We have a coastal institute and several university ocean groups asking for an underwater glider they can run themselves: one that flies up and down through the sea on wings by changing its buoyancy, and can also run level under its own power at 1.5 m/s. It has to work down to 1500 m and stay out for 30 days, about 200 full-depth dives, on one set of batteries. I expect to sell 20 a year.

Two people launch it from a small boat, so keep it under 80 kg, 3.6 m long with its aerial and 1.2 m wide. It should dive and climb at 35 degrees or steeper and be able to turn while gliding. It takes up to 5 kg of the customer's own instruments in the dry, without being rebalanced from scratch. Everyone also wants the usual salinity and temperature probe in clean water outside: foot 212 x 20 mm, two M4 threads 110 mm apart. At the surface the aerial must stand 250 mm clear of the water. If the electronics die at depth it must still come up and call for help, with the aerial just as clear. Between trips it lies on deck in the sun, up to 60 °C. Crews change batteries in a field lab with hand tools.

Aim for a build cost of 45,000 euros without the probe; these people live on grants. We're a normal marine instrument firm: printing, welding, a laminating bench, electronics assembly and CNC machines in house, and outside suppliers for castings, mouldings, forgings, sheet metal, rubber, springs and coatings.

**Design reasoning**

**What 1500 m and 200 dives ask**

At 1500 m the sea presses with 1025 x 9.81 x 1500 = 15.1 MPa. On a 220 mm hull that is 574 kN on each end, so depth holds the hull together and only the surface can pull it apart.

The glider moves 1.4 L of oil, which makes it 0.72 kg heavy or light. Pumping that out takes 4.5 minutes at 0.31 L a minute; at 7 A and 26 V that is 14 Wh a climb, or 2.8 kWh for 200. Two packs of primary lithium D cells, 80 in all, hold 4.0 kWh in 8.8 kg, and leave 1.7 W on average for everything else. Rechargeable cells at 200 Wh/kg would weigh 20 kg for the same energy, and the hull has no such lift to spare.

**A ribbed hull in three lengths**

A plain tube is cheaper to bore, but one with the same metal (6.2 mm of wall over the 552 mm middle length) buckles at about 11 MPa. So the tubes have a 5 mm wall and ribs 10 mm deep every 42 to 48 mm. In the widest-spaced tube the hoop stress, averaged over a rib pitch, is 15.1 x 110 / 6.05 = 275 MPa; between ribs the bare wall can see up to 15.1 x 110 / 5 = 332. That rules out 6061 and leaves 7075-T6 at about 500 MPa. Titanium would shrug off sea water, but not at this price. The price of 7075 is corrosion: it gets hard anodising, paint and two zinc anodes.

Two flanged rings join the tubes, and flat end walls close them, 30 mm thick in the nose and 24 mm aft. At 24 mm the nose wall, taken as simply supported over a 90 mm radius, would see 1.24 x 15.1 x (90/24)² = 263 MPa. The tie nut's 20 mm hole could double that at its edge to 526 MPa, above the metal's 500. At 30 mm the doubled stress is 2 x 1.24 x 15.1 x (90/30)² = 337 MPa, for 0.4 kg, about one trim plate. The thick rim and its 30 mm corner radius hold the wall stiffer than this, and a pressure test must show by how much. The aft wall spans a radius of only 78 mm: doubled at its oil hole, 2 x 1.24 x 15.1 x (78/24)² = 396 MPa. Every joint is a spigot with two O-rings and a bonded key. One M10 tie rod on disc springs, drawn to 2.6 kN, holds the stack at the surface; four M5 rods carry its pull on from the aft support plate to the aft cap.

**Moving oil against the sea**

A screw-driven piston facing the sea is simple, but a 120 mm one would carry 171 kN. Instead a small axial piston pump pushes oil from an inner tank into a rubber bladder in the flooded tail. At 0.1 mL a turn it needs 15.1 MPa x 0.1 mL / 2π = 0.24 N m before losses; the motor gives 0.45. A valve lets the oil back at depth. At the surface a second valve does it, drawn by the hull's own vacuum of 0.7 bar absolute.

The tank holds 1.47 L, more than the bladder, so the bladder is empty before the piston lands. The piston is acetal with 1.1 mm of play: 40 K of sun takes 0.4 mm of that.

**Steering with nothing in the water**

Fins on shafts need seals at 151 bar. We have a heavy battery, so we move that. Forty-eight cells slide 86 mm each way along a square beam, and the beam rolls 90 degrees each way. About 7 kg moved 86 mm shifts the centre of gravity of a 69 kg glider by 9 mm, against 5 mm of depth below the centre of buoyancy. The bladder takes back about half.

- *Pitch:* even nose-down the pack pulls only 70 N. A 12 x 3 screw gives 650 N at 4.5 mm/s. That thrust, 46 mm off the beam, bends its milled ends with 30 N m, or 16 MPa.
- *Roll:* the battery hangs 23 mm below the axis, so at a quarter turn the cells alone pull with 5.3 x 9.81 x 0.023 = 1.2 N m. A worm gearmotor through 20:80 teeth gives 8. Two 6804 bearings share a 92 N frame.

Screw and worm hold by themselves, so there are no brakes.

**Level running without a shaft seal**

A 100 W gearmotor turns magnets round a titanium cup, and magnets inside the cup turn the propeller. They slip at 0.55 N m, above the motor's 0.36. The sea stands inside the cup, and its 1.8 mm wall carries 15.1 x 12.7 / 1.8 = 107 MPa. Its flat 4.5 mm floor, taken as simply supported, sees 1.24 x 15.1 x (12.7/4.5)² = 149, and the metal yields at about 275. With a drag coefficient of 0.25 the hull needs 11 N at 1.5 m/s, about 16 W of push.

**Coming up dead**

A 2.0 kg steel weight, 1.75 kg in water, hangs on a solenoid's pin under the tail. With the bladder empty, dropping it leaves 1.0 kg of lift. A separate battery and watchdog draw the pin and start a beacon when the controller falls silent. The weight leaves the tail so that the aerial comes up first. With the pack aft it would still lie awash, so once the pin is drawn the watchdog also takes the pitch motor over from the dead controller and runs the pack forward from its own battery. The full 172 mm at 4.5 mm/s take 38 seconds; it drives for 60, at 1 A or less, which is 17 mAh of 1500.

With the pack forward, the aerial should then stand no lower than in normal use. The dropped weight frees the tail of 1.75 kg, 1.94 m from the nose; an empty bladder costs it 1.44 kg of lift, at 1.83 m. The gain is larger and lies further aft, and a full bladder costs nothing. A float test has to confirm it.

**Wings, probe and aerial**

The wings are 3 mm 7075 sheet. One metre a second across a wing puts 6.8 N m on its root: 22 MPa. Carbon laminate would be lighter but dearer, and this stress does not ask for it. Two spring-loaded steel bands hold the wing rails, so the wings need no screw in the pressure hull. The probe stands in a slot on top of the tail, with most of its cell outside the hull line. The aerial's 22 x 1.5 mm tube takes 80 N m, a 78 N pull at its tip, at 172 of 500 MPa.

**Making twenty a year**

The cost aim decides the fairings: nylon powder printing needs no moulds, where glass-epoxy needs one for each shape. Nose cap, tail, fin, duct and propeller are printed and painted; the small brackets are printed and left bare.

Hull parts, thruster, axles, hubs and drop weight are round so that they can be turned; gears are hobbed after turning. Rails, arms, manifold and tank lids are milled. Trim weights, pack plates, bulkhead and wings are laser-cut flat, and the electronics tray is cut and folded. The bladder alone needs a mould, a simple two-part one.

Motors, pump, valves, bearings, cells, magnets, wet plugs, aerial head and radios are bought.

**Wires and oil lines**

Two 1.5 mm² leads feed the big drives beside a 25-core flat cable, in clips along the hull's top, clear of the rolling pack. The pack's own lead rolls in a printed channel and has slack for a quarter turn each way. Between tank and manifold the oil runs in 6 and 8 mm nylon tube. Two boards sit on a tray over the fixed battery.

**Putting it together, and new batteries**

The oil circuit is built on the aft cap, filled and bled before any tube goes on. Then come aft tube, ring and plate, middle tube, the rolling frame as one cartridge, fore ring, electronics, fore tube and nose. Thruster, tail, wings and drop weight come last.

For new batteries the crew takes off the nose cap, undoes the tie nut, pries off the nose housing, draws out the tie rod, pries off the fore tube, takes out the electronics and the fore ring, and draws the cartridge like a drawer on two printed skids. The moving battery drops off the beam once one end plate and two rods are undone; the fixed one slides out once the bulkhead is off. They also need a vacuum pump to close the hull.

**Check against the brief**

- *1500 m:* to be tested. The tubes' wall sees up to 332 of 500 MPa between ribs, with the bending at the ribs still to be worked out, and buckling is estimated at 2600 m, but the end walls are unproven: by their sums the nose wall sees 337 of 500 MPa round the tie nut, and the aft wall 396 round its oil hole. Every hull needs a pressure test.
- *30 days, 200 dives:* to be tested; it leaves 1.7 W for all but the pump, before any loss from cold cells. Valves, boost pump and probe take about 0.6 W of that, and each hour of level running 0.12 of the 1.2 kWh left; the other loads have yet to be added up.
- *Mass:* met, 69 kg against 80.
- *Length and width:* met, 3255 and 1000 mm where 3600 and 1200 are allowed.
- *1.5 m/s:* to be tested.
- *35 degrees:* to be tested; estimate 40.
- *Turning:* to be tested; estimate 21 degrees of bank.
- *5 kg payload:* met if its centre lies where the plates' did; 20 mm further aft shifts the glider's balance by 1.4 mm, which two trim discs of 32 g in water, moved from tail to nose, put right. It replaces 13 of 15 steel trim plates of 0.385 kg. That leaves only 55 mm of free rod, so a bulky instrument needs longer ones.
- *Probe:* the mounting is met, with two M4 screws 110 mm apart and a 231 x 28 mm slot for the 212 x 20 mm foot; clean flow at the cell is to be tested.
- *Aerial 250 mm clear:* to be tested; estimate 290 in normal use with the pack forward, and no less with a dead controller once the watchdog has run the pack forward. If that drive fails with the pack aft, the aerial lies awash, and the beacon may not be heard.
- *Surfacing without electronics:* not met if the power board dies, otherwise to be tested. A litre of leaked water cancels the lift, and the pin may need 19 N of the 24 that a cold backup battery gives. The watchdog sits on the power board, and if that board dies the weight stays on: it needs a board of its own, which isn't in the model yet.
- *60 °C on deck:* to be tested on the whole glider; the piston keeps 0.7 mm of play.
- *Batteries with hand tools:* met, if the vacuum pump is a hand pump too.
- *Cost:* not costed; suppliers' prices and shop hours must be summed against the 45,000 euros before release. Printed fairings, sheet wings, an aluminium hull and a single mould serve it.

The watchdog's own board, the cost sum and two tests hold up its release. The tests are of both end walls under pressure, since the hull could fail at depth, and the watchdog's drive with the glider afloat, since a dead glider could call unheard.

design.py (build123d, millimetres) builds the pieces and their assembly, and ends with product, the parts list, where each made piece names the folder of its shop programs. Its other words: bodies: what moves as one, the first standing still; joins: how the copies of a body hold; joints: a tree, each at 0 in the pose drawn; stops: copies that meet at the end of a range; couples: gears, screws, belts and cables; springs: their two ends; cables: drawn only; order: each copy with the way it comes from, and how far; show: about six seconds of the product at work; yearly: how many are made in a year; spec: the ratings, loads, sizes and flows of such a product; drives: what moves each axis; tools: tool points with their payload; balances: it walks, flies, swims or balances; unit: two parts of one bought reducer or screw. Part 1 of 5:

FILE: design.py
"""Petrel-II hybrid underwater glider: 220 mm hull, 1500 m depth, buoyancy engine, moving battery and ducted thruster."""

import functools
import math

from build123d import *


# Pieces are drawn in the hull's frame: X to starboard, Y up, Z aft. A station is a distance from the nose tip.
R, STRAP_T = 110, 1.8  # hull radius; the wing straps that it lies on
AXIS = R + STRAP_T
HULL = Plane(origin=(0, 0, AXIS), x_dir=(-1, 0, 0), z_dir=(0, 1, 0)).location

# Threads; screws, rods and set screws without a lock nut go in with medium threadlocker
PITCH = {3: 0.5, 4: 0.7, 5: 0.8, 6: 1, 8: 1, 10: 1.5, 12: 1, 16: 1, 9.73: 0.907, 11.11: 1.27}  # M8, M12 and M16 are fine
G18, UNF716 = 9.73, 11.11  # G1/8 oil ports; 7/16-20 UNF bulkhead connectors
CLEAR = {3: 3.4, 4: 4.5, 5: 5.5, 6: 6.6, 10: 11}


def ring_of(radius, count, start=0.0, centre=(0, 0)):
    """Evenly spaced places on a circle."""
    turns = [math.radians(start + 360 * k / count) for k in range(count)]
    return [(centre[0] + radius * math.cos(t), centre[1] + radius * math.sin(t)) for t in turns]


def paired(*spots):
    """Each place, and its twin on the other side."""
    return [(side * x, y) for x, y in spots for side in (1, -1)]


def moved(spots, centre):
    return [(x + centre[0], y + centre[1]) for x, y in spots]


def ogive(along, length):
    """The hull's radius that far into an elliptic end of that length."""
    return R * math.sqrt(1 - (along / length) ** 2)


# Stations of the seams
NOSE_SEAM, FORE_TUBE, FORE_RING, AFT_RING, CAP, TAIL_END = 130, 270, 654, 1218, 1713, 2170
BAND = 12  # what shows of a joint ring
TAIL_SEAM = CAP + BAND
CONE_SEAM = 2050  # the tail is printed in two lengths
NOSE_L, TAIL_L, TAIL_START = 250, 340, 1850  # half axes of the elliptic ends; where the tail begins to narrow
SEAM = 0.4  # chamfer on each side of a seam

# Hull joints: spigots 198 H8/f7 with two O-rings each; the end faces are left bare, so that the tie rod bonds the tubes to the anodes
SEAT_D, SPIGOT_D, SEAT_L, SPIGOT_L, RING_BORE = 198, 197.92, 28, 26, 180
MOUTH_D, MOUTH_L, LEAD_IN = 201, 6.6, 3.6  # the O-rings, 199.4 outside, pass clear of the key's notch and then meet an unbroken cone
HULL_GROOVE_D, HULL_GROOVE_W, HULL_GROOVES = 192.4, 4.8, (11, 18.3)
BAY_D, RIB_D, RIB_W = 210, 190, 5  # 5 mm wall with close ribs: 280 MPa at 1500 m, elastic buckling at 2600 m
WEB_BORE, WEB_T = 156, 10  # a ring's inner flange
WEB_HOLES = ring_of(84, 4, 45)
LIMBERS = paired((38, -76))  # leak water runs through rings and plates to the probe at the low end
KEY_L, KEY_W, KEY_FOOT, KEY_TOP, KEY_PLAY = 30, 6, 95, 109, 0.06  # the keys that clock each joint are bonded in
KEY_NOTCH = (2 * KEY_W + 0.3, KEY_L + 0.2, KEY_W / 2)  # twice its depth, width, corner
PRY_D, PRY_DEEP, PRY_R, RING_PRY = 10, 4, 105.5, 32  # notches for prying a joint open
BACK_PRY = 180 - RING_PRY  # those of the rings' aft shoulders and of the aft cap
TUBES = {"fore": (FORE_RING - FORE_TUBE, 7), "mid": (AFT_RING - FORE_RING - BAND, 12), "aft": (CAP - AFT_RING - BAND, 10)}  # length, bays
RIB_PITCH = {name: (length - 2 * SEAT_L + RIB_W) / bays for name, (length, bays) in TUBES.items()}

# Nose
NOSE_WALL, REGISTER_D, REGISTER = 8, 184, 2
NOSE_FACE = NOSE_SEAM + REGISTER
NOSE_FLOOR = 162  # inside of the pressure wall, whose 30 mm see up to 337 MPa round the tie nut at 1500 m
NOSE_SCREWS, NOSE_SEAT = ring_of(88.5, 4, 45), 120
PLUG_PORTS, PLUG_PORT_D, PORT_GROOVE = paired((81, 0)), 24, 1.15
SLEEVE, BEND_R, TAIL_D = (14, 48), 20, 12  # a wet plug's locking sleeve, from and to; the bend of its limp tail
VENT_AT, VENT_D, VENT_RIM, VENT_ANGLES = 115, 12, 1, (74, 106, 254, 286)
BLEED_AT, BLEED_D = 56, 3
FRAME_SCREWS, FRAME_T, FRAME_FOOT = paired((36, -30)), 6, -42
NOSE_ANODE, VACUUM_AT = (0, 58), (0, -60)
NOSE_HOLLOW, NOSE_LEAK = (101, 82), (0, -95)  # radius and start of the housing's widest part; the leak probe in its bilge
SOUNDER = Pos(0, -4, 52) * Rot(160, 0, 0)  # the altimeter looks ahead and 20 degrees down
SOUNDER_EARS, GAUGE_AT = paired((24, 0)), 101

# Trim weights make the glider neutral and level, with its centre of gravity 5 mm under its centre of buoyancy; a payload takes the place of as many as it weighs
TRIM_R, TRIM_TOP, TRIM_SIDE, TRIM_HOLE, TRIM_T, TRIM_COUNT, TRIM_SPACER, TRIM_ROD_L = 84, 66, 74, 24, 2.5, 15, 15, 90
TRIM, TRIM_RODS = NOSE_FLOOR + TRIM_SPACER, [*paired((48, -20)), (0, 40)]
# Discs of 32 g in water, up to six on each of two studs at either end, set weight and pitch for the day's sea with the hull shut
DISC_D, DISC_T, NOSE_DISCS, TAIL_DISCS, DISC_STUD_L = 32, 6, 4, 2, 55
NOSE_STUDS, TAIL_STUDS = paired((36, 26)), paired((53, 0))

# Tie rod, drawn up to 2.6 kN against disc springs; 1.3 kN is left when cold and depth have shortened the hull by 1.9 mm
TIE_D, TIE_FROM, TIE_L = 10, 152, 1075
TIE_NUT_D, TIE_NUT_AF, TIE_NUT_L, TIE_NUT_HEAD, TIE_NUT_THREAD = 20, 24, 42, 8, 27
TIE_SPRING, TIE_SPRING_H, TIE_SPRINGS = (14.2, 28, 1.5), 1.7, 6  # DIN 2093 A 28: bore, outside, thickness; pressed down from 2.15
ANCHOR_T, ANCHOR_D, ANCHOR_SPIGOT, ANCHOR_THREAD, ANCHOR_GUIDE = 6, 13.9, 20, 16, (0, -48)

# Support plates, which also keep the joint rings round under pressure, and roll axis
PLATE_D, PLATE_T = 179.8, 8
FORE_PLATE = FORE_RING + (BAND - WEB_T) / 2 - PLATE_T
AFT_PLATE = AFT_RING + (BAND - WEB_T) / 2 - PLATE_T
AXLE_D, JOURNAL_D, AXLE_FLANGE = 24, 19.99, (28, 4)  # both journals are g6: the inner rings stand still under their load, and slide on by hand
LEAD_CONE_D, LEAD_CONE_L = 16, 6  # a journal's nose finds its bearing from 2 mm off
ROLL_BEARING, SCREW_BEARING = (20, 24, 32, 7), (8, 12.5, 22, 7)  # 6804 and 608: bore, inner ring, outside, width
ROLL_SEAT, SCREW_SEAT, AXLE_PRESS = 31.985, 21.985, 0.06  # M7 seats
WAVE_D, WAVE_L, WAVE_FREE, FLOAT = (20.4, 24), 8, 11, 2  # the front bearing's spring holds the 92 N frame aft with 110 N, and gives as the hull shortens at depth
LEAD_HOLE = (-37, 54)
MODULE, GEAR_W, BACKLASH = 1, 8, 0.08
WHEEL_TEETH, PINION_TEETH, PITCH_TEETH = 80, 20, 32
PINION_AT = ring_of(MODULE * (WHEEL_TEETH + PINION_TEETH) / 2, 1, 45)[0]
WORM_HOLES = [(x, y) for x in (-35, 13) for y in (-15, 15)]
ROLL_RANGE, STOP_R, STOP_D, STOP_DEEP = 90, 32, 5, 4
READER_AT, READER_EARS = (0, -31.5), paired((13, 0))

# Pitch axis and moving pack: against the bladder, its travel pitches the glider 40 degrees each way, and its roll banks it 21 degrees
PACK_AT, TRAVEL = 946, 86
BEAM, BEAM_WALL, BEAM_CORNER = 25, 4, 3
BEAM_PLAY = 0.3  # in the pads: room for the stock tube's tolerance and its anodising
CELL_D, CELL_L, STICK = 34.8, 61.5, 4  # IEC R20 cells, 34.2 x 61.5 at most, wrapped four to a stick
PACK_END = 3  # tabs, fuses, insulator and a foam pad at each end
PACK_L = CELL_L * STICK + 2 * PACK_END
PACK_PLATE_T, PACK_R, PACK_TOP, PAD, PAD_T, BUFFER = 6, 87.5, 32, 50, 8, 10
ARM_T, ARM_W, ARM_FOOT, PILOT_D, PILOT = 12, 57, -52, 38, 2
FRONT_ARM = PACK_AT - PACK_L / 2 - PACK_PLATE_T - TRAVEL - BUFFER - ARM_T
AFT_ARM = 2 * PACK_AT - FRONT_ARM - ARM_T
BEAM_L = AFT_ARM + ARM_T - FRONT_ARM - 2 * PILOT
TENON, TENON_PRESS = 24.5, 0.05  # the arms are pressed onto the beam's milled ends, which keeps both hubs on one axis under the screw's thrust
TENON_L, TENON_LEAD, TENON_RUN_OUT = ARM_T - PILOT + 0.5, 0.5, 6
WINDOW_RELIEFS, WINDOW_RELIEF_D = paired((10, 10), (10, -10)), 6  # room for the tube's corners
HUB_L, HUB_FLANGE, WHEEL_L = 22, 6, AFT_PLATE - 2 - AFT_ARM - ARM_T
HUB_SCREWS = ring_of(24, 4, 45)
SHOE_GAP, SHOE_SOLE, SHOE_W, SHOE_L, SHOE_LAP, SHOE_SCREWS = 1, 4.5, 88, 60, 4, paired((17, -42))  # off its axles the frame lies on the mid tube's ribs, and slides like a drawer
SCREW_AT, SCREW_D, LEAD = (0, 46), 12, 3  # Tr12 x 3
MOTOR_AT = ring_of(MODULE * PITCH_TEETH, 1, 1.5 * 360 / PITCH_TEETH, SCREW_AT)[0]
MOTOR_BOSS, MOTOR_SUNK, MOTOR_SCREWS, NUT_SCREWS = 22, 7, ring_of(14, 4, 45), ring_of(14, 4, 45, SCREW_AT)
BUFFER_AT, HOME_AT = (0, -42), (-36, 24)  # the switch trips 3 mm before the buffer; the pad lands 1 mm before the switch
GUIDE_X, GUIDE_W, GUIDE_Y, GUIDE_L, GUIDE_WALL, GUIDE_FLANGE = -34, 16, (36, 76), 260, 2, 4  # the channel that the pack's lead rolls in
CLIP_HOLE, GUIDE_SCREWS, GUIDE_LIPS, GUIDE_WINDOW = (GUIDE_X, 66), [(-47, 42), (-19, 66)], (50, 125), (84, 102)
PACK_PLUG_Y, PACK_SOCKET, PACK_PLUG_L = 41, (4, 24), 16
GUARD_D, GUARD_H, GUARD_WALL, GUARD_EAR, GUARD_SCREWS = 39, 18, 1.5, 3, [(-22, 33), (40, 30)]
PAD_SCREWS = paired((18.5, 18.5), (18.5, -18.5))
LOW_RODS, HIGH_RODS, ROD_D = paired((23, -76)), paired((54, 23.5)), 10  # with the low rods out, the battery drops off the beam
ROW = CELL_D * math.sqrt(3) / 2
FIXED_CELLS = [(0, -CELL_D), (0, -2 * CELL_D), *paired((ROW, -CELL_D / 2), (ROW, -1.5 * CELL_D), (2 * ROW, -CELL_D))]
MOVING_CELLS = FIXED_CELLS + paired((2 * ROW, 0), (ROW, CELL_D / 2))
PEGS = paired((2 * ROW, -CELL_D))

# Electronics bay
BULKHEAD_D, BULKHEAD_T = 186, 6
BULKHEAD = FORE_PLATE - PACK_L - BULKHEAD_T
TRAY_Y, TRAY_T, TRAY_W, TRAY_END, TRAY_SIDE, TRAY_BEND, TRAY_NOTCH = 16, 2, 140, 24, 12, 2, 8
TRAY_SCREWS = paired((45, TRAY_Y + 16))
BOARD_W, BOARD_L, BOARD_T, STANDOFF, STANDOFF_D = 120, 100, 1.6, 10, 4.2
BOARD_HOLES = paired((54, 44), (54, -44))
BOARDS = (-54, 54)  # power board aft and controller ahead, from the tray's middle
UNITS = {"compass": (36, 30, 12), "backup": (72, 38, 38), "switch": (20, 10, 8), "leak": (14, 10, 6), "driver": (60, 34, 18), "modem": (45, 41, 13), "wire": (30, 30, 28),
         "radio": (40, 26, 10), "triplexer": (30, 16, 10), "beacon": (36, 24, 10), "gauge": (30, 18, 16)}
COMPASS_AT, BACKUP_AT, SWITCH_AT, PLATE_LEAK, CAP_LEAK = (0, 70), (0, -42), (-74, 32), (0, -84), (0, -82)
BULKHEAD_WAY, PLATE_WAY, ARM_WAY = (-29, 52), 19, 13  # holes for the cables' bushes
POWER_PLUGS = {"J1": (-34, -40), "J2": (34, -40), "J3": (-8, -40), "J4": (-42, 8), "J5": (36, 40), "J6": (-36, 40), "J7": (0, 40), "J9": (50, 27), "J10": (8, -40)}
CONTROL_PLUGS = {"J1": (0, -40), "J2": (38, -12), "J3": (-34, -40), "J4": (34, -40), "J5": (-36, 40), "J6": (30, 40), "J7": (-8, 40)}

# Harness: the drives' feed, two leads of 1.5 mm2 that lose 0.2 V and 1.3 W at 7 A, beside a flat cable of 25 cores of 0.25 mm2
# It slides in open clips, with slack enough to be plugged before the mid tube goes home
FLAT_W, HARNESS_T, HARNESS_Y, HARNESS_WAY = 32, 2.5, 91.5, ((0, 66), 42, 16)  # its window in the fore plate: place, width, height
HARNESS_W = FLAT_W + 2 * HARNESS_T
CLIPS = [FORE_RING + BAND + SEAT_L + (k + 0.5) * RIB_PITCH["mid"] - RIB_W / 2 for k in range(0, TUBES["mid"][1], 2)]
# D-subminiature shells C and E to MIL-DTL-24308: place, mating shell, rear shell, screws
SECTION_SOCKET, LOOM_SOCKET = ((0, 64), 54.8, 57.7, 63.5), ((34, 48), 16.3, 19.3, 25)
D_SHELL_H, D_REAR_H, D_FLANGE_H, D_FLANGE_T, D_EAR, D_PLUG_L = 7.9, 10.7, 12.5, 1, 3, 16
D_WINDOW_PLAY, D_WINDOW_H, D_WINDOW_R = 0.8, 13, 2.1
# Their jack posts
JACK_M = 3  # both threads, major diameter
JACK_PITCH = 0.5  # thread pitch
JACK_L = 5  # length of the hexagon, the height that it gives
JACK_STUD = 6  # stud length
JACK_AF = 5.5  # width across flats
JACK_DEPTH = 3.5  # female thread depth

# Buoyancy engine; the hull is pumped down to 0.7 bar absolute
TANK_BORE, TANK_D, STROKE, USED_STROKE, PISTON_L = 120, 130, 130, 124, 40  # 1.47 litres: it takes all of the bladder's 1.40 before the piston lands, so the sea cannot load it
PISTON_PLAY = 1.1  # on the diameter: acetal grows more than the barrel in a hull that lies in the sun, and the O-ring centres the piston
LID, LID_EAR, LID_T, FRONT_LID_T, LID_RECESS, TANK = 136, 13, 12, 8, 3, 1319
TANK_L, TANK_WAIST, TANK_BAND = STROKE + PISTON_L, 124, 14
FRONT_LID, AFT_LID = TANK + LID_RECESS - FRONT_LID_T, TANK + TANK_L - LID_RECESS
DRIVERS, BEACON_AT, MODEM_AT, RADIO_AT, TANK_RELIEF_AT = paired((44, 0)), (0, 42), (0, 42), (0, -42), (-44, -22)
CAP_LEDGE, CAP_FLOOR, CAP_FACE, BOSS_D = 1719, 1738, 1762, 196
MANIFOLD_W, MANIFOLD_H, MANIFOLD_T = 116, 76, 36
LOBE_REACH = MANIFOLD_W / 2 + 4  # the filter's lobe stands further out, so that the suction gallery's plug sits clear of the filter's port
MANIFOLD = CAP_FLOOR - MANIFOLD_T
GALLERY_Y, LOW_GALLERY_Y, GALLERY_D, SUCTION, PRESSURE = 7, -19, 5.1, 14, 28  # the depths of the low and the high pressure galleries
INLET, OUTLET, RELIEF_AT, FILTER_AT = (0, GALLERY_Y), (0, -GALLERY_Y), (32, GALLERY_Y), (49, GALLERY_Y)
# At the surface the oil goes back by the surface valve and a line of its own, which cost 0.09 bar at 0.3 L a minute; the vacuum leaves 0.14 bar or more after the piston's friction
VALVE_AT, SURFACE_AT, RETURN_AT = [(-40, y) for y in (LOW_GALLERY_Y, GALLERY_Y, 28)]
CARTRIDGES, SUCTION_TUBE, RETURN_TUBE = [VALVE_AT, RELIEF_AT, SURFACE_AT], (4, 6), (6, 8)  # the tubes' bores and outsides
TUBE_GRIP, FITTING_H, FILTER_H = 13, 20, 55
# The boost pump stands on the tank and adds 2 bar, so that the piston pump's inlet keeps 2.3 bar absolute behind tube and filter
BOOST_HEAD, BOOST_MOTOR, BOOST_REACH, BOOST_HOLES = (50, 26, 15.5), (22, 40), 12, paired((9, 0))
BOOST_AT = (FILTER_AT[0], GALLERY_Y - BOOST_REACH)
BOOST_SCREWS, PORT_RECESS = moved(BOOST_HOLES, BOOST_AT), (11.5, 1.2)  # the recess of an O-ring under a pump
EXPANDER, REGULATOR_PLUG, FILL_AT = (6, 6.5), (7, 7.5), (-49, GALLERY_Y)  # the galleries' plugs, each on a step; the port where the oil is filled in
VALVE_BORE, VALVE_STEP, VALVE_LEAD_IN, VALVE_SEAL, COIL = 8.2, 17, 0.5, (19.8, 22), (24, 46)  # a cartridge's reamed seat, the groove on its nose, and a solenoid's coil
REGULATOR_D, REGULATOR_DEEP, REGULATOR_L, SCREEN_L = 6, 44, 18, 5  # the flow regulator sits in the lower gallery, before the return valve
MANIFOLD_SCREWS, MANIFOLD_SUNK, CHECK_D = paired((14, -31), (14, 31)), 6, 8
PUMP_SCREWS, PUMP_FLANGE, PUMP_FLANGE_T = paired((19, 19), (19, -19)), 46, 8
LANTERN_L, LANTERN_D, LANTERN_BORE, LANTERN_END, LANTERN_FLANGE, LANTERN_WINDOW, WINDOW_D = 76, 44, 34, 6, 6, 16, 9
LANTERN = MANIFOLD - PUMP_FLANGE_T - LANTERN_L
BLDC_SCREWS = ring_of(13, 4, 45)
BLADDER_AT, BLADDER_D, BLADDER_WALL, BLADDER_L, BLADDER_CORNER, BLADDER_FLANGE = (0, -20), 120, 2.5, 139, 20, (141, 3)
SPOUT_D, SPOUT_BORE, SPOUT_L = 9, 4, 10  # the air is bled here, with the tail up
CLAMP_D, CLAMP_T, CLAMP_RECESS = 151, 10, 2.4
CLAMP_SCREWS = ring_of(70.5, 8, 22.5)
ANTENNA_PORT, TAIL_PORTS, TAIL_ANODE = (15, 68), [(-15, 68), *paired((44, 59))], (-76, 20)
STRUTS, STRUT_D, STRUT_BORE = paired((72, 48), (83, -12)), 12, 7

# Drop weight, 1.75 kg in water: it leaves 1 kg of lift with the bladder empty, and it leaves the tail, so that the antenna comes up first
WEIGHT_AT, WEIGHT_TOP, WEIGHT_D, WEIGHT_CONE, WEIGHT_RIM, WEIGHT_DOME = 1942, -52, (66, 90), 36, 7, 10
STEM_D, STEM_THREAD, HEAD_D, HEAD_TIP_D, HEAD_H = 8, 12, 15, 5, 9
EJECTOR_D, EJECTOR_WIRE, EJECTOR_COILS, EJECTOR_FREE, EJECTOR_L = 20, 1.2, 9, 53, 20  # 10 N; it pushes the weight right out of its cup
# Weight and spring lay 27 N on the pin, 2 mm outside its bush: it takes 11 N to draw, or 19 N with a friction of 0.3 throughout; the cold backup battery gives 1.55 A and 24 N or more
LATCH_Y, LATCH_X, LATCH_D, LATCH_TIP, LATCH_STROKE = -26, 18, 6, 4.5, 4
# The pin's bush
PIN_BORE = 6  # shaft diameter
PIN_OD = 8  # housing bore
PIN_L = 10  # length in all, flange included
PIN_FLANGE = 12  # flange diameter
PIN_T = 1  # flange thickness
PIN_CH = 0.5  # length of the lead-in outside
LATCH_SCREWS, SOLENOID_D, SOLENOID_L = paired((11.5, 0)), 32, 55
HOLDER_DEEP, HOLDER_WALL, HOLDER_PLAY, HOLDER_T, LATCH_BLOCK, HOLDER_BLOCK = 30, 3, 0.5, 5, 17, 15

# Thruster
THRUST_PLATE, THRUST_PLATE_T, THRUST_LID_T = 1962, 6, 6
HOUSING = THRUST_PLATE + THRUST_PLATE_T + THRUST_LID_T
HOUSING_L, HOUSING_D, HOUSING_WAIST, HOUSING_BORE, CUP_SEAT = 178, 70, 56, 48, 52
HOUSING_SCREWS, RING_SCREWS = ring_of(30.5, 6), ring_of(20, 4)
MOTOR_RING, MOTOR_RING_T = 2087, 5
MAGNETS, MAGNET_L, INNER_MAGNET, OUTER_MAGNET = 2111.5, 24, (16, 24), (31, 40)
OUTER_HUB, CUP, BEARING_NOSE, NOSE_END = 2093.5, 2106, 2150, 2196
WET_BEARINGS, WET_SEAT = (2160, NOSE_END - SCREW_BEARING[3]), 22.01  # H7: ceramic rings are not pressed
NOSE_D, DUCT_SCREWS, DUCT_HUB_T, DUCT_SLEEVE = 35, ring_of(14, 4), 5, 14
SHAFT, SHAFT_L, DRIVE_PIN = 2114, 124, 2207
PROP, PROP_L, PROP_D, PROP_PITCH = 2205, 22, 95, 70
DUCT, DUCT_L, DUCT_D, DUCT_BORE = 2200, 30, 110, 98

# Tail
TAIL_WALL, CONE_WALL, COLLAR_END, COLLAR_FLOOR = 4, 6, 1751, 102
WINDOW, WINDOW_L, WINDOW_W, TAIL_SCREW_AT, TAIL_THREAD = 1737, 23, 16, 1744, 10
WINDOW_ANGLES = [22.5 + 45 * k for k in range(8)]
CONE_SPIGOT_R, CONE_SPIGOT_L, CONE_SCREW_AT, CONE_ANGLES = 82, 30, 2036, (67.5, 112.5, 247.5, 292.5)
CTD, CTD_L, CTD_W, CTD_FOOT, CTD_SCREWS = 1828, 212, 20, 66, (1880, 1990)
TAIL_VENTS = (1930, 1980)
CTD_SLOT = (1812, 2043, 28)  # from, to, width
FIN_ROOT, FIN_TIP = (84, 2084, 2228, 9), (228, 2132, 2252, 4)  # height, leading edge, trailing edge, thickness
MAST_Y, MAST_D, MAST_WALL, MAST, MAST_END, ANTENNA_END = 74, 22, 1.5, 2175, 3150, 3255
MAST_BORE, MAST_SEAL_L, HEAD_SPIGOT, BOND_LINE = MAST_D - 2 * MAST_WALL, 50, 20, 0.1  # head and potting keep it dry, so that it floats; it bears 110 MPa at 1500 m
SOCKET_D, SOCKET_TO, SOCKET_TOP, PYLON_W = 36, 2232, 106, 22
FIN_SEAT, FIN_FLOOR, FIN_TENON, FIN_SCREWS = 46, 5, (2056, 2128, 18), (2068, 2116)  # 80 N m from the mast put 1.3 kN on a screw
DOWEL_Y, DOWEL_D, DOWEL_L, WASHER_T = 58, 10, 16, 1.6
MAST_SCREW_AT, MAST_LOCK_D, COAX_SLOPE, COAX_WAY_D, COAX_D = 2192, 4.2, 40, 15, 3  # the antenna's plug passes through mast, fin and cone
COAX_WAY = Pos(0, MAST_Y, MAST) * Rot(-COAX_SLOPE, 0, 0)

# Wings
ANHEDRAL, WING_T, SLIT, SLIT_FOOT = 2, 3, 3.04, 118  # the slit is milled to the sheet's measured thickness
WING_ROOT, WING_TIP = (118.5, 1469, 1673), (500, 1952, 2066)  # span, leading edge, trailing edge
RAIL, RAIL_L, RAIL_OUT, RAIL_H, FOOT_OUT, FOOT_H, FOOT_BLEND, FOOT_END = 1345, 337, 129, 12, 113.4, 20, 2, 4
RAIL_HOLE_X, RAIL_HOLES = 123.5, [1380 + 39 * k for k in range(8)]
WING_HOLES = RAIL_HOLES[3:]
STRAPS, STRAP_W, STRAP_IN, STRAP_SLOT = (1445, 1605), 9, 114, (13, 3)
# The straps are sleeved steel bands, drawn to 1000 N against 5 mm of spring travel; 600 N is left when depth has taken 2 mm off the girth
# A rail then tips at 14 N m, or 8.6 at depth, and 1 m/s of water across a wing gives 6.8
TENSIONER_AT, TENSIONER_D, TENSIONER_L = 230, 12, 44  # under the port wing
STRAP_SLOTS = (STRAPS[0], sum(STRAPS) / 2, STRAPS[1])
RAIL_KEYS, RAIL_KEY_L, RAIL_KEY_W, RAIL_KEY_H, RAIL_KEY_PLAY = (1375, 1652), 30, 8, 3, 0.3  # bonded to the hull under each rail


# ---------------------------------------------------------------- sketches and holes

def corners(points):
    """A closed outline as (point, radius of the arc that leads to it; 0 for a line, positive if it turns left).
    A point is (u, v), (u, v, "c", chamfer), (u, v, "r", fillet) or (u, v, "arc", radius)."""
    path = []
    for before, here, after in zip(points[-1:] + points[:-1], points, points[1:] + points[:1]):
        p, kind, size = Vector(*here[:2]), *(here[2:] or (None, 0))
        if kind in ("c", "r"):
            a, b = (Vector(*before[:2]) - p).normalized(), (Vector(*after[:2]) - p).normalized()
            back = size if kind == "c" else size / math.tan(math.acos(a.dot(b)) / 2)
            path += [(p + a * back, 0), (p + b * back, 0 if kind == "c" else math.copysign(size, -a.cross(b).Z))]
        else:
            path.append((p, size))
    return [((p.X, p.Y), radius) for (p, radius), (last, _) in zip(path, path[-1:] + path[:-1]) if (p - last).length > 1e-6]


def outline(points, plane=Plane.XY):
    """The sketch inside such an outline."""
    path = corners(points)
    with BuildSketch(plane) as sketch:
        with BuildLine():
            for (start, _), (end, radius) in zip(path[-1:] + path[:-1], path):
                RadiusArc(start, end, -radius) if radius else Line(start, end)
        make_face()
    return sketch.sketch


def half_section(points):
    """The sketch of a round piece, from (radius, z) points."""
    return outline(points, Plane.XZ)


def groove(radius, bottom, start, end):
    """The points of a square groove in a half section."""
    return [(radius, start), (bottom, start), (bottom, end), (radius, end)]


def post(spots, d, start, end, mode=Mode.ADD):
    """Cylinders along Z."""
    with Locations(*[(x, y, (start + end) / 2) for x, y in spots]):
        Cylinder(d / 2, abs(end - start), mode=mode)


def bore(spots, d, start, end):
    post(spots, d, start, end, Mode.SUBTRACT)


def tap_drill(d):
    return round((d - PITCH[d]) * 20) / 20


def blind_thread(spots, d, start, end):
    """Threads from start to end, drilled three pitches further."""
    bore(spots, d, start, end)
    bore(spots, tap_drill(d), end, end + math.copysign(3 * PITCH[d], end - start))


def countersink(spots, d, z, into):
    """Seats for ISO 10642 heads in the face at z; into is the way into the metal."""
    depth = 0.62 * d
    with Locations(*[Pos(x, y, z + into * depth / 2) * Rot(0 if into > 0 else 180, 0, 0) for x, y in spots]):
        Cone(1.12 * d, d / 2, depth, mode=Mode.SUBTRACT)


def block(x, y, z, mode=Mode.ADD):
    """A box between the two values given for each axis."""
    with Locations((sum(x) / 2, sum(y) / 2, sum(z) / 2)):
        Box(abs(x[1] - x[0]), abs(y[1] - y[0]), abs(z[1] - z[0]), mode=mode)


def radial(angle, z, radius=0):
    """A frame whose Z points out from the axis at that angle, and whose X points forward."""
    return Rot(0, 0, angle) * Pos(radius, 0, z) * Rot(0, 90, 0)


def ears(unit, centre=(0, 0), upright=False):
    """The two screw holes of a small bought unit."""
    reach = UNITS[unit][0] / 2 + 4
    return moved([(0, reach), (0, -reach)] if upright else paired((reach, 0)), centre)


def d_screws(socket):
    """The two screw holes of a D-subminiature socket."""
    place, *_, apart = socket
    return moved(paired((apart / 2, 0)), place)


def window(place, width, height, thick, corner=3.0):
    """A round-cornered opening through a plate."""
    with BuildSketch() as sketch:
        with Locations(place):
            RectangleRounded(width, height, corner)
    extrude(sketch.sketch, amount=thick, mode=Mode.SUBTRACT)


def d_window(socket, thick):
    """The opening that a D-subminiature socket's rear shell goes through."""
    place, _, rear, _ = socket
    window(place, rear + D_WINDOW_PLAY, D_WINDOW_H, thick, D_WINDOW_R)


def tooth_gaps(teeth):
    """The sketch of all gaps of a 20 degree involute wheel with a tooth on +X."""
    pitch = MODULE * teeth / 2
    base, root, tip = pitch * math.cos(math.radians(20)), pitch - 1.25 * MODULE, pitch + MODULE + 0.2
    involute = lambda r: math.tan(math.acos(base / r)) - math.acos(base / r)
    half = lambda r: (math.pi * MODULE / 2 + BACKLASH) / 2 / pitch - involute(pitch) + involute(max(r, base))
    spot = lambda r, side: (r * math.cos(half(r)), side * r * math.sin(half(r)))
    low = max(base, root + 0.2)
    with BuildSketch() as gap:
        with BuildLine():
            for side in (1, -1):
                ThreePointArc(spot(low, side), spot(pitch, side), spot(tip, side))
            Line(spot(tip, 1), spot(tip, -1))
            Polyline(spot(low, 1), (root, spot(root, 1)[1] - 0.12), (root, spot(root, -1)[1] + 0.12), spot(low, -1))
        make_face()
    with BuildSketch() as gaps:
        with PolarLocations(0, teeth, 180 / teeth):
            add(gap.sketch)
    return gaps.sketch


ORIGIN, ON_BASE = [(0, 0)], (Align.CENTER, Align.CENTER, Align.MIN)


# ---------------------------------------------------------------- pressure hull

def spigot(shoulder, way):
    """The points of a spigot, from its shoulder to its end."""
    points = [(SPIGOT_D / 2, shoulder)]
    for start in HULL_GROOVES:
        points += groove(SPIGOT_D / 2, HULL_GROOVE_D / 2, shoulder + way * start, shoulder + way * (start + HULL_GROOVE_W))
    return points + [(SPIGOT_D / 2, shoulder + way * SPIGOT_L, "c", 1)]


def key_seat(angle, shoulder, way):
    """The pocket for a seam key, in a spigot next to its shoulder."""
    with BuildSketch(Plane(radial(angle, shoulder + way * KEY_W / 2, KEY_FOOT))) as seat:
        SlotOverall(KEY_L, KEY_W, rotation=90)
    extrude(seat.sketch, amount=R - KEY_FOOT, mode=Mode.SUBTRACT)


def pry_notches(angle, shoulder, way):
    """Two round notches in a shoulder that faces that way."""
    with Locations(*[radial(a, shoulder + way * (PRY_D / 2 - PRY_DEEP), PRY_R) for a in (angle, angle + 180)]):
        Sphere(PRY_D / 2, mode=Mode.SUBTRACT)
        bore(ORIGIN, PRY_D, 0, PRY_D)


def tube_section(name):
    (length, bays), bay = TUBES[name], RIB_PITCH[name]
    ribs = [p for k in range(bays - 1, 0, -1) for p in groove(BAY_D / 2, RIB_D / 2, SEAT_L + k * bay, SEAT_L + k * bay - RIB_W)]
    mouth = [(MOUTH_D / 2, 0), (MOUTH_D / 2, MOUTH_L), (SEAT_D / 2, MOUTH_L + LEAD_IN), (SEAT_D / 2, SEAT_L), (BAY_D / 2, SEAT_L)]
    return [(R, 0, "c", SEAM), (R, length, "c", SEAM), *[(r, length - z) for r, z in mouth], *ribs, *mouth[::-1]]


def hull_tube(name):
    with BuildPart() as tube:
        revolve(half_section(tube_section(name)), Axis.Z)
        with BuildSketch(*[Plane(radial(90, z, KEY_FOOT)) for z in (0, TUBES[name][0])]):
            RectangleRounded(*KEY_NOTCH)
        extrude(amount=R - KEY_FOOT + 1, mode=Mode.SUBTRACT)  # notches for the seam keys
    return tube.part


def make_fore_tube():
    return hull_tube("fore")


def make_mid_tube():
    return hull_tube("mid")


def make_aft_tube():
    return hull_tube("aft")


WEB = ((BAND - WEB_T) / 2, (BAND + WEB_T) / 2)
RING_SECTION = [(RING_BORE / 2, -SPIGOT_L, "c", 1), *spigot(0, -1)[::-1], (R, 0, "c", SEAM), (R, BAND, "c", SEAM), *spigot(BAND, 1),
                (RING_BORE / 2, BAND + SPIGOT_L, "c", 1), (RING_BORE / 2, WEB[1]), (WEB_BORE / 2, WEB[1], "c", 0.5), (WEB_BORE / 2, WEB[0], "c", 0.5), (RING_BORE / 2, WEB[0])]


def joint_ring(front_key, hole):
    with BuildPart() as ring:
        revolve(half_section(RING_SECTION), Axis.Z)
        bore(WEB_HOLES, hole, *WEB)
        bore(LIMBERS, CLEAR[5], *WEB)
        key_seat(front_key, 0, -1)
        key_seat(270, BAND, 1)
        pry_notches(RING_PRY, 0, -1)
        pry_notches(BACK_PRY, BAND, 1)
    return ring.part


def make_fore_ring():
    return joint_ring(90, 5)


def make_aft_ring():
    return joint_ring(270, CLEAR[5])


def make_seam_key():
    with BuildPart() as key:
        with BuildSketch():
            SlotOverall(KEY_L - KEY_PLAY, KEY_W - KEY_PLAY, rotation=90)
        extrude(amount=KEY_TOP - KEY_FOOT)
    return key.part


HOUSING_SHOULDER = FORE_TUBE - NOSE_SEAM
NOSE_R = ogive(NOSE_L - NOSE_SEAM, NOSE_L)
NOSE_HOUSING_SECTION = [
    (TIE_NUT_D / 2, REGISTER, "c", 1), (REGISTER_D / 2, REGISTER), (REGISTER_D / 2, 0, "c", 0.3), (NOSE_R - SEAM, 0), (NOSE_R + 0.1, SEAM),
    (R, NOSE_L - NOSE_SEAM, "arc", 540), (R, HOUSING_SHOULDER, "c", SEAM), *spigot(HOUSING_SHOULDER, 1), (RING_BORE / 2, HOUSING_SHOULDER + SPIGOT_L, "c", 1),
    *groove(RING_BORE / 2, NOSE_HOLLOW[0], HOUSING_SHOULDER - 6, NOSE_HOLLOW[1]), (RING_BORE / 2, NOSE_FLOOR - NOSE_SEAM, "r", 30), (TIE_NUT_D / 2, NOSE_FLOOR - NOSE_SEAM)]


def make_nose_housing():
    """The front end cap of the pressure hull, flat inside with a well rounded corner, which also fairs the nose into the tubes."""
    with BuildPart() as housing:
        revolve(half_section(NOSE_HOUSING_SECTION), Axis.Z)
        blind_thread(NOSE_SCREWS, 4, REGISTER, REGISTER + 10)
        blind_thread(FRAME_SCREWS + [NOSE_ANODE], 5, REGISTER, REGISTER + 12)
        blind_thread(NOSE_STUDS, 6, REGISTER, REGISTER + 10.5)
        blind_thread(PLUG_PORTS + [VACUUM_AT], UNF716, REGISTER, REGISTER + 15)  # 7/16-20 UNF
        bore(PLUG_PORTS + [VACUUM_AT], 7, REGISTER, 56)  # ways for the leads and the air
        blind_thread(TRIM_RODS, 6, NOSE_FLOOR - NOSE_SEAM, NOSE_FLOOR - NOSE_SEAM - 11.5)
        key_seat(90, HOUSING_SHOULDER, 1)
        pry_notches(0, HOUSING_SHOULDER, 1)
    return housing.part


def make_trim_weight():
    """Cut short at the sides, where the plugs' leads pass, and at the top."""
    with BuildPart() as weight:
        with BuildSketch():
            Circle(TRIM_R)
            with Locations((TRIM_SIDE, TRIM_TOP)):
                Rectangle(2 * TRIM_SIDE, 2 * TRIM_R, align=Align.MAX, mode=Mode.INTERSECT)
        extrude(amount=TRIM_T)
        bore(ORIGIN, TRIM_HOLE, 0, TRIM_T)
        bore(TRIM_RODS, CLEAR[6], 0, TRIM_T)
    return weight.part


def make_trim_disc():
    with BuildPart() as disc:
        post(ORIGIN, DISC_D, 0, DISC_T)
        bore(ORIGIN, CLEAR[6], 0, DISC_T)
    return disc.part


TIE_GROOVE = (8, 11.3)
TIE_NUT_SECTION = [(0, -TIE_NUT_HEAD), (14, -TIE_NUT_HEAD, "c", 1), (14, 0), (9.97, 0), *groove(9.97, 8, *TIE_GROOVE), (9.97, TIE_NUT_L, "c", 1), (0, TIE_NUT_L)]


def make_tie_nut():
    """A blind sleeve nut, sealed in the nose housing, that tensions the tie rod."""
    with BuildPart() as nut:
        revolve(half_section(TIE_NUT_SECTION), Axis.Z)
        blind_thread(ORIGIN, TIE_D, TIE_NUT_L, TIE_NUT_L - TIE_NUT_THREAD)
        for side in (1, -1):
            block((-15, 15), (side * TIE_NUT_AF / 2, side * 15), (-TIE_NUT_HEAD, -2), Mode.SUBTRACT)  # spanner flats
    return nut.part


def make_tie_anchor():
    """The tie rod's aft end: its spigot carries the disc springs and slides in the aft axle, and its arm keeps it from turning."""
    r, end = TIE_SPRING[1] / 2, ANCHOR_GUIDE[1] - 9
    side = [(9, end, "r", 8), (r, -r, "r", r), (r, r, "r", r - 1)]
    with BuildPart() as anchor:
        extrude(outline(side + [(-x, *rest) for x, *rest in side[::-1]]), amount=ANCHOR_T, dir=(0, 0, 1))
        post(ORIGIN, ANCHOR_D, -ANCHOR_SPIGOT, 0)
        blind_thread(ORIGIN, TIE_D, -ANCHOR_SPIGOT, ANCHOR_THREAD - ANCHOR_SPIGOT)
        bore([ANCHOR_GUIDE], 8.5, 0, ANCHOR_T)
    return anchor.part


CAP_SECTION = [(RING_BORE / 2, -SPIGOT_L, "c", 1), *spigot(0, -1)[::-1], (R, 0, "c", SEAM), (R, BAND, "c", SEAM), (BOSS_D / 2, BAND),
               (BOSS_D / 2, CAP_FACE - CAP, "c", 1), (0, CAP_FACE - CAP), (0, CAP_FLOOR - CAP), (WEB_BORE / 2, CAP_FLOOR - CAP, "r", 12),
               (WEB_BORE / 2, CAP_LEDGE - CAP, "c", 0.5), (RING_BORE / 2, CAP_LEDGE - CAP, "r", 2)]


def make_aft_cap():
    ledge, floor, face = CAP_LEDGE - CAP, CAP_FLOOR - CAP, CAP_FACE - CAP
    with BuildPart() as cap:
        revolve(half_section(CAP_SECTION), Axis.Z)
        blind_thread(WEB_HOLES, 5, ledge, ledge + 13)
        blind_thread(ears("leak", CAP_LEAK), 3, ledge, ledge + 6)
        blind_thread(MANIFOLD_SCREWS, 5, floor, floor + 12)
        bore([OUTLET], 4.1, floor, face)  # oil way to the bladder
        blind_thread([OUTLET], 8, face, face - SCREEN_L - 2)
        blind_thread(moved(CLAMP_SCREWS, BLADDER_AT), 4, face, face - 8)
        blind_thread(STRUTS, 6, face, face - 10)
        blind_thread([TAIL_ANODE], 5, face, face - 12)
        blind_thread(TAIL_PORTS + [ANTENNA_PORT], UNF716, face, face - 15)  # 7/16-20 UNF
        bore(TAIL_PORTS + [ANTENNA_PORT], 7, floor - 12, face)
        with Locations(*[radial(a, TAIL_SCREW_AT - CAP, BOSS_D / 2) for a in WINDOW_ANGLES]):
            blind_thread(ORIGIN, 5, 0, -TAIL_THREAD)
        key_seat(270, 0, -1)
        pry_notches(BACK_PRY, 0, -1)
    return cap.part


# ---------------------------------------------------------------- nose

def egg(centre, length, inset, start, end):
    """The solid of an elliptic end of the hull, inset by a wall, between two stations."""
    with BuildPart() as solid:
        with BuildSketch(Plane.XZ):
            with Locations((0, centre)):
                Ellipse(R - inset, length - inset)
            with Locations((R, (start + end) / 2)):
                Rectangle(2 * R, end - start, mode=Mode.INTERSECT)
        revolve(axis=Axis.Z)
    return solid.part


def make_nose_cap():
    with BuildPart() as room:
        add(egg(NOSE_L, NOSE_L, NOSE_WALL, 0, NOSE_FACE + 1))
        bore(NOSE_SCREWS, 16, 80, NOSE_FACE + 1)  # leaves the screws' bosses
    with BuildPart() as cap:
        add(egg(NOSE_L, NOSE_L, 0, -1, NOSE_SEAM))
        chamfer(cap.faces().sort_by(Axis.Z)[-1].edges(), SEAM)
        with Locations(*[radial(a, VENT_AT) for a in VENT_ANGLES]):
            bore(ORIGIN, VENT_D, 60, R)
        fillet([edge for edge in cap.edges(Select.LAST) if edge.geom_type == GeomType.BSPLINE and abs(edge.center().Z - VENT_AT) < VENT_D], VENT_RIM)
        post(ORIGIN, REGISTER_D - 0.4, NOSE_SEAM, NOSE_FACE)
        add(room.part, mode=Mode.SUBTRACT)
        bore(NOSE_SCREWS, 8.5, 70, NOSE_SEAT)
        bore(NOSE_SCREWS, CLEAR[4], NOSE_SEAT, NOSE_FACE)
        bore(PLUG_PORTS, PLUG_PORT_D, 30, NOSE_FACE)
        with BuildSketch(Plane.YZ):
            with Locations((0, NOSE_FACE - SLEEVE[1] - BEND_R / 2)):
                SlotCenterToCenter(BEND_R, TAIL_D + 2.5, rotation=90)
        extrude(amount=PLUG_PORTS[0][0], both=True, mode=Mode.SUBTRACT)  # the plugs' tails are tucked in here
        with Locations(*[radial(a, BLEED_AT) for a in (45, 135, 225, 315)]):
            bore(ORIGIN, BLEED_D, 50, R)
    return cap.part


GAUGE = radial(90, GAUGE_AT, FRAME_FOOT + FRAME_T)


def make_nose_frame():
    """Carries the altimeter and the depth gauge, and leaves the tie nut free for a socket."""
    back, top, front = NOSE_FACE - FRAME_T, FRAME_FOOT + 22, GAUGE_AT - 26
    rib = [(FRAME_FOOT, back), (top, back), (6, 52), (-16, 58), (FRAME_FOOT, front)]
    with BuildPart() as frame:
        with BuildSketch(Plane.XY.offset(back)):
            with Locations((0, (FRAME_FOOT + top) / 2)):
                RectangleRounded(88, top - FRAME_FOOT, 8)
        extrude(amount=FRAME_T)
        for side in (1, -1):
            extrude(outline(rib, Plane.YZ.offset(side * 22.5)), amount=2.5, both=True)
        block((-20, 20), (FRAME_FOOT, FRAME_FOOT + FRAME_T), (front, back))  # depth gauge's shelf
        with Locations(GAUGE):
            bore(ears("gauge"), 4, 0, -FRAME_T)
        with Locations(SOUNDER):
            block((-30, 30), (-18, 14), (-6, 0))  # altimeter's pad
            block((-31, 31), (-20, 20), (0, 20), Mode.SUBTRACT)
            bore(SOUNDER_EARS, 5, 0, -6)
        bore(FRAME_SCREWS, CLEAR[5], back, NOSE_FACE)
    return frame.part


# ---------------------------------------------------------------- roll axis

PLATE_SECTION = [(AXLE_D / 2, 0), (PLATE_D / 2, 0), (PLATE_D / 2, PLATE_T, "c", 0.5), (AXLE_D / 2, PLATE_T, "c", 0.3)]


def support_plate():
    with BuildPart() as plate:
        revolve(half_section(PLATE_SECTION), Axis.Z)
        bore(WEB_HOLES, CLEAR[5], 0, PLATE_T)
        bore(LIMBERS, CLEAR[5], 0, PLATE_T)
    return plate.part


def make_fore_plate():
    with BuildPart() as plate:
        add(support_plate())
        window(*HARNESS_WAY, PLATE_T)
        bore([LEAD_HOLE], PLATE_WAY, 0, PLATE_T)
        bore(paired((56, 2)), 25, 0, PLATE_T)  # lightening
        bore(PEGS, 6.2, 0, PLATE_T)
        bore(TRAY_SCREWS, CLEAR[4], 0, PLATE_T)
        bore(moved(READER_EARS, READER_AT), 3, 0, PLATE_T)
        bore(LOW_RODS, CLEAR[5], 0, PLATE_T)
        countersink(LOW_RODS, 5, PLATE_T, -1)
    return plate.part


def make_aft_plate():
    with BuildPart() as plate:
        add(support_plate())
        bore([PINION_AT], 24, 0, PLATE_T)
        bore(moved(WORM_HOLES, PINION_AT), CLEAR[4], 0, PLATE_T)
        countersink(moved(WORM_HOLES, PINION_AT), 4, 0, 1)
        bore(paired((58, -14), (36, -50)), 25, 0, PLATE_T)  # lightening
        d_window(SECTION_SOCKET, PLATE_T)
        bore(ears("leak", PLATE_LEAK) + d_screws(SECTION_SOCKET), 3, 0, PLATE_T)
        bore([ANCHOR_GUIDE], 6, 0, PLATE_T)
        with BuildSketch():
            SlotArc(Edge.make_circle(STOP_R, start_angle=269 - ROLL_RANGE, end_angle=271 + ROLL_RANGE), STOP_D + 2)
        extrude(amount=STOP_DEEP, mode=Mode.SUBTRACT)  # the ends of this track are the roll's hard stops
    return plate.part

def axle_section(shoulder, hole, spring=0.0):
    """From the plate's outer face; spring is the room between shoulder and bearing."""
    (flange, thick), seat, end = AXLE_FLANGE, (AXLE_D + AXLE_PRESS) / 2, shoulder + spring + ROLL_BEARING[3]
    return [(hole / 2, -thick), (flange / 2, -thick, "c", 0.5), (flange / 2, 0), (seat, 0), (seat, PLATE_T), (11.5, PLATE_T + 1),
            (11.5, shoulder), (JOURNAL_D / 2, shoulder), (JOURNAL_D / 2, end), (LEAD_CONE_D / 2, end + LEAD_CONE_L), (hole / 2, end + LEAD_CONE_L)]


FRONT_AXLE_SECTION = axle_section(FRONT_ARM - HUB_L - WAVE_L - FORE_PLATE, CLEAR[TIE_D], WAVE_L)
ANCHOR_BORE = ANCHOR_D + 0.1
AFT_AXLE_SECTION = axle_section(PLATE_T + 2, ANCHOR_BORE)


def make_front_axle():
    with BuildPart() as axle:
        revolve(half_section(FRONT_AXLE_SECTION), Axis.Z)
    return axle.part


def make_aft_axle():
    """Its flange takes the tie rod's springs."""
    with BuildPart() as axle:
        revolve(half_section(AFT_AXLE_SECTION), Axis.Z)
    return axle.part


def hub_section(length, outside):
    """From the arm's face: pilot, the given outside, the seat of a 6804 bearing, and room for the axle's nose."""
    seat, width, room = ROLL_SEAT / 2, ROLL_BEARING[3], LEAD_CONE_L + FLOAT + 1
    return [(8, -PILOT, "c", 0.5), (PILOT_D / 2 - 0.03, -PILOT, "c", 0.5), (PILOT_D / 2 - 0.03, 0), (ARM_W / 2, 0, "c", 0.5), *outside,
            (seat, length, "c", 0.5), (seat, length - width), (14.5, length - width), (14.5, length - width - room), (8, length - width - room)]


HUB_SECTION = hub_section(HUB_L, [(ARM_W / 2, HUB_FLANGE, "c", 0.5), (20.3, HUB_FLANGE), (20.3, HUB_L - 7), (19.98, HUB_L - 7), (19.98, HUB_L, "c", 0.5)])
WHEEL_TIP = MODULE * (WHEEL_TEETH / 2 + 1)
WHEEL_SECTION = hub_section(WHEEL_L, [(ARM_W / 2, WHEEL_L - GEAR_W), (WHEEL_TIP, WHEEL_L - GEAR_W), (WHEEL_TIP, WHEEL_L)])


def make_front_hub():
    with BuildPart() as hub:
        revolve(half_section(HUB_SECTION), Axis.Z)
        bore(HUB_SCREWS, CLEAR[4], 0, HUB_FLANGE)
    return hub.part


def make_roll_wheel():
    with BuildPart() as wheel:
        revolve(half_section(WHEEL_SECTION), Axis.Z)
        with BuildSketch(Plane.XY.offset(WHEEL_L)):
            add(tooth_gaps(WHEEL_TEETH))
        extrude(amount=-GEAR_W, mode=Mode.SUBTRACT)
        bore(HUB_SCREWS, CLEAR[4], 0, WHEEL_L)
        bore(HUB_SCREWS, 8, WHEEL_L - 7, WHEEL_L)
        bore([(0, -STOP_R)], STOP_D, WHEEL_L - GEAR_W, WHEEL_L)
    return wheel.part


GEAR_HUB, GEAR_SCREW = 8, 4


def gear_section(teeth):
    """A hub for a set screw, then the teeth."""
    tip, hub, end = MODULE * (teeth / 2 + 1), 8.5, GEAR_HUB + GEAR_W
    return [(4.01, 0, "c", 0.3), (hub, 0, "c", 0.5), (hub, GEAR_HUB), (tip, GEAR_HUB), (tip, end), (4.01, end, "c", 0.3)]


def small_gear(teeth):
    with BuildPart() as gear:
        revolve(half_section(gear_section(teeth)), Axis.Z)
        with BuildSketch(Plane.XY.offset(GEAR_HUB)):
            add(tooth_gaps(teeth))
        extrude(amount=GEAR_W, mode=Mode.SUBTRACT)
        with Locations(radial(0, GEAR_SCREW)):
            bore(ORIGIN, 4, 0, 9)
    return gear.part


def make_roll_pinion():
    return small_gear(PINION_TEETH)


def make_pitch_gear():
    return small_gear(PITCH_TEETH)


BEAM_HOLES = (ARM_T / 2 - PILOT + 1, BEAM_L - ARM_T / 2 + PILOT - 1)
TENON_FLAT = (TENON + TENON_PRESS) / 2


def make_beam():
    with BuildPart() as beam:
        with BuildSketch():
            RectangleRounded(BEAM, BEAM, BEAM_CORNER)
            Rectangle(BEAM - 2 * BEAM_WALL, BEAM - 2 * BEAM_WALL, mode=Mode.SUBTRACT)
        extrude(amount=BEAM_L)
        back = TENON_L + TENON_RUN_OUT
        flank = half_section([(TENON_FLAT - TENON_LEAD, 0), (TENON_FLAT, TENON_LEAD), (TENON_FLAT, back, "r", TENON_RUN_OUT), (BEAM, back), (BEAM, 0)])
        flat = extrude(flank, amount=BEAM, both=True, mode=Mode.PRIVATE)
        with Locations(Pos(), Pos(0, 0, BEAM_L) * Rot(180, 0, 0)), PolarLocations(0, 4):
            add(flat, mode=Mode.SUBTRACT)
        with Locations(*[radial(0, z) for z in BEAM_HOLES]):
            bore(ORIGIN, 4, -BEAM, BEAM)
    return beam.part


def arm(top, outer):
    """An end of the rolling frame; outer is the z of the face that takes the hub."""
    inner, way, half = ARM_T - outer, 1 if outer == 0 else -1, ARM_W / 2
    with BuildPart() as plate:
        extrude(outline([(-half, ARM_FOOT, "r", 8), (half, ARM_FOOT, "r", 8), *top]), amount=ARM_T, dir=(0, 0, 1))
        with BuildSketch():
            RectangleRounded(TENON, TENON, BEAM_CORNER)
            with Locations(*WINDOW_RELIEFS):
                Circle(WINDOW_RELIEF_D / 2)
        extrude(amount=ARM_T, mode=Mode.SUBTRACT)
        bore(ORIGIN, PILOT_D, outer, outer + way * PILOT)
        bore(HUB_SCREWS + SHOE_SCREWS + [BUFFER_AT], 4, 0, ARM_T)
        bore([SCREW_AT], 19, 0, ARM_T)
        bore([SCREW_AT], SCREW_SEAT, inner, inner - way * SCREW_BEARING[3])
        with Locations(radial(0, ARM_T / 2 + way)):
            bore(ORIGIN, CLEAR[4], -half, half)
    return plate.part


def make_front_arm():
    with BuildPart() as plate:
        add(arm([(ARM_W / 2, 12, "r", 9), (53, 24, "r", 12), (53, 77, "r", 22), (-54, 77, "r", 22), (-54, 17, "r", 8), (-ARM_W / 2, 12, "r", 9)], 0))
        bore(GUIDE_SCREWS, 4, 0, ARM_T)
        bore(GUARD_SCREWS, 3, 0, ARM_T)
        bore([HOME_AT], 8, 0, ARM_T)  # M8 x 1
        bore([CLIP_HOLE], ARM_WAY, 0, ARM_T)
        bore([MOTOR_AT], 36.2, ARM_T - MOTOR_SUNK, ARM_T)
        bore([MOTOR_AT], MOTOR_BOSS + 0.1, 0, ARM_T)
        bore(moved(MOTOR_SCREWS, MOTOR_AT), CLEAR[3], 0, ARM_T)
    return plate.part


def make_aft_arm():
    return arm([(ARM_W / 2, 63, "r", 14), (-ARM_W / 2, 63, "r", 14)], ARM_T)


def make_frame_shoe():
    """A skid under an arm, whose outer face is z = 0; its sole is longer than the ribs' pitch, and passes under the pack."""
    outer, ramp = RIB_D / 2 - SHOE_GAP, 3
    side = [(ARM_W / 2 - 4, ARM_FOOT), (SHOE_W / 2, ARM_FOOT - 24), (SHOE_W / 2, -R)]
    with BuildPart() as shoe:
        revolve(half_section([(0, 0), (outer, 0, "c", ramp), (outer, SHOE_L, "c", ramp), (outer - SHOE_SOLE, SHOE_L), (outer - SHOE_SOLE, ARM_T - 2, "r", 2), (0, ARM_T - 2)]), Axis.Z)
        extrude(outline(side + [(-x, y) for x, y in side[::-1]]), amount=SHOE_L, dir=(0, 0, 1), mode=Mode.INTERSECT)
        with BuildSketch():
            with Locations((0, ARM_FOOT + 3)):
                RectangleRounded(ARM_W - 10, 30, 6)
        extrude(amount=-SHOE_LAP)
        bore(SHOE_SCREWS, CLEAR[4], -SHOE_LAP, 0)
    return shoe.part


def make_cable_guide():
    """A channel, open toward the battery, that keeps the pack's rolling lead from the screw; lips under its roof hold the fixed leg and the motor's lead."""
    (foot, top), left, right, wall = GUIDE_Y, GUIDE_X - GUIDE_W / 2, GUIDE_X + GUIDE_W / 2, GUIDE_WALL
    with BuildPart() as guide:
        extrude(outline([(left, foot), (right, foot), (right, top, "r", 6), (left, top, "r", 6)]), amount=GUIDE_L, dir=(0, 0, 1))
        with BuildSketch():
            for x, y in GUIDE_SCREWS:
                SlotCenterPoint(((x + GUIDE_X) / 2, y), (x, y), 11)
        extrude(amount=GUIDE_FLANGE)
        inside = [(left + wall, foot - 1), (right - wall, foot - 1), (right - wall, top - wall, "r", 4), (left + wall, top - wall, "r", 4)]
        extrude(outline(inside), amount=GUIDE_L, dir=(0, 0, 1), mode=Mode.SUBTRACT)
        for z in GUIDE_LIPS:
            for x in ((left, GUIDE_X - 1.7), (GUIDE_X + 1.7, right)):
                block(x, (top - 12, top - 10), (z - 5, z + 5))
        block((GUIDE_X, right), (top - 12, top - 4), GUIDE_WINDOW, Mode.SUBTRACT)
        bore(GUIDE_SCREWS, CLEAR[4], 0, GUIDE_FLANGE)
    return guide.part


def make_gear_guard():
    """Keeps the leads' slack out of the pitch gears. The arm's front face is z = 0."""
    gears = [SCREW_AT, MOTOR_AT]
    middle = tuple((a + b) / 2 for a, b in zip(*gears))
    with BuildPart() as guard:
        with BuildSketch():
            SlotCenterPoint(middle, MOTOR_AT, GUARD_D)
        extrude(amount=-GUARD_H)
        with BuildSketch():
            for ear, gear in zip(GUARD_SCREWS, gears):
                SlotCenterPoint(tuple((a + b) / 2 for a, b in zip(ear, gear)), ear, 9)
        extrude(amount=-GUARD_EAR)
        with BuildSketch():
            SlotCenterPoint(middle, MOTOR_AT, GUARD_D - 2 * GUARD_WALL)
        extrude(amount=GUARD_WALL - GUARD_H, mode=Mode.SUBTRACT)
        bore(ORIGIN, ARM_W + 2, 0, -HUB_FLANGE - 1)  # room for the hub
        bore(GUARD_SCREWS, CLEAR[3], 0, -GUARD_EAR)
    return guard.part


# ---------------------------------------------------------------- moving pack

def pack_plate(ear):
    with BuildPart() as plate:
        with BuildSketch():
            Circle(PACK_R)
            with Locations((0, PACK_TOP + PACK_R)):
                Rectangle(3 * PACK_R, 2 * PACK_R, mode=Mode.SUBTRACT)
            if ear:
                with Locations((0, SCREW_AT[1] - 10)):
                    RectangleRounded(44, 64, 16)
            fillet([v for v in vertices() if abs(v.Y - PACK_TOP) < 0.01], 6)
            RectangleRounded(BEAM + 3, BEAM + 3, 4, mode=Mode.SUBTRACT)
        extrude(amount=PACK_PLATE_T)
        bore(LOW_RODS + HIGH_RODS, CLEAR[5], 0, PACK_PLATE_T)
        bore(PEGS, 6.2, 0, PACK_PLATE_T)
        bore(PAD_SCREWS, 4, 0, PACK_PLATE_T)
    return plate.part


def make_pack_front_plate():
    return pack_plate(False)


def make_pack_aft_plate():
    with BuildPart() as plate:
        add(pack_plate(True))
        bore([SCREW_AT], 20.4, 0, PACK_PLATE_T)
        bore(NUT_SCREWS, 3, 0, PACK_PLATE_T)
    return plate.part


PAD_SUNK = 4.5


def make_slide_pad():
    """The pack's plain bearing on the square beam."""
    with BuildPart() as pad:
        with BuildSketch():
            RectangleRounded(PAD, PAD, 6)
            RectangleRounded(BEAM + BEAM_PLAY, BEAM + BEAM_PLAY, BEAM_CORNER - 0.2, mode=Mode.SUBTRACT)
        extrude(amount=PAD_T)
        bore(PAD_SCREWS, CLEAR[4], 0, PAD_T)
        bore(PAD_SCREWS, 8, PAD_T - PAD_SUNK, PAD_T)
    return pad.part


ROD_THREAD = 12


def make_pack_rod():
    with BuildPart() as rod:
        post(ORIGIN, ROD_D, 0, PACK_L)
        blind_thread(ORIGIN, 5, 0, ROD_THREAD)
        blind_thread(ORIGIN, 5, PACK_L, PACK_L - ROD_THREAD)
    return rod.part


# ---------------------------------------------------------------- electronics bay

BAY_SCREWS = ears("compass", COMPASS_AT) + ears("backup", BACKUP_AT) + ears("switch", SWITCH_AT, True)
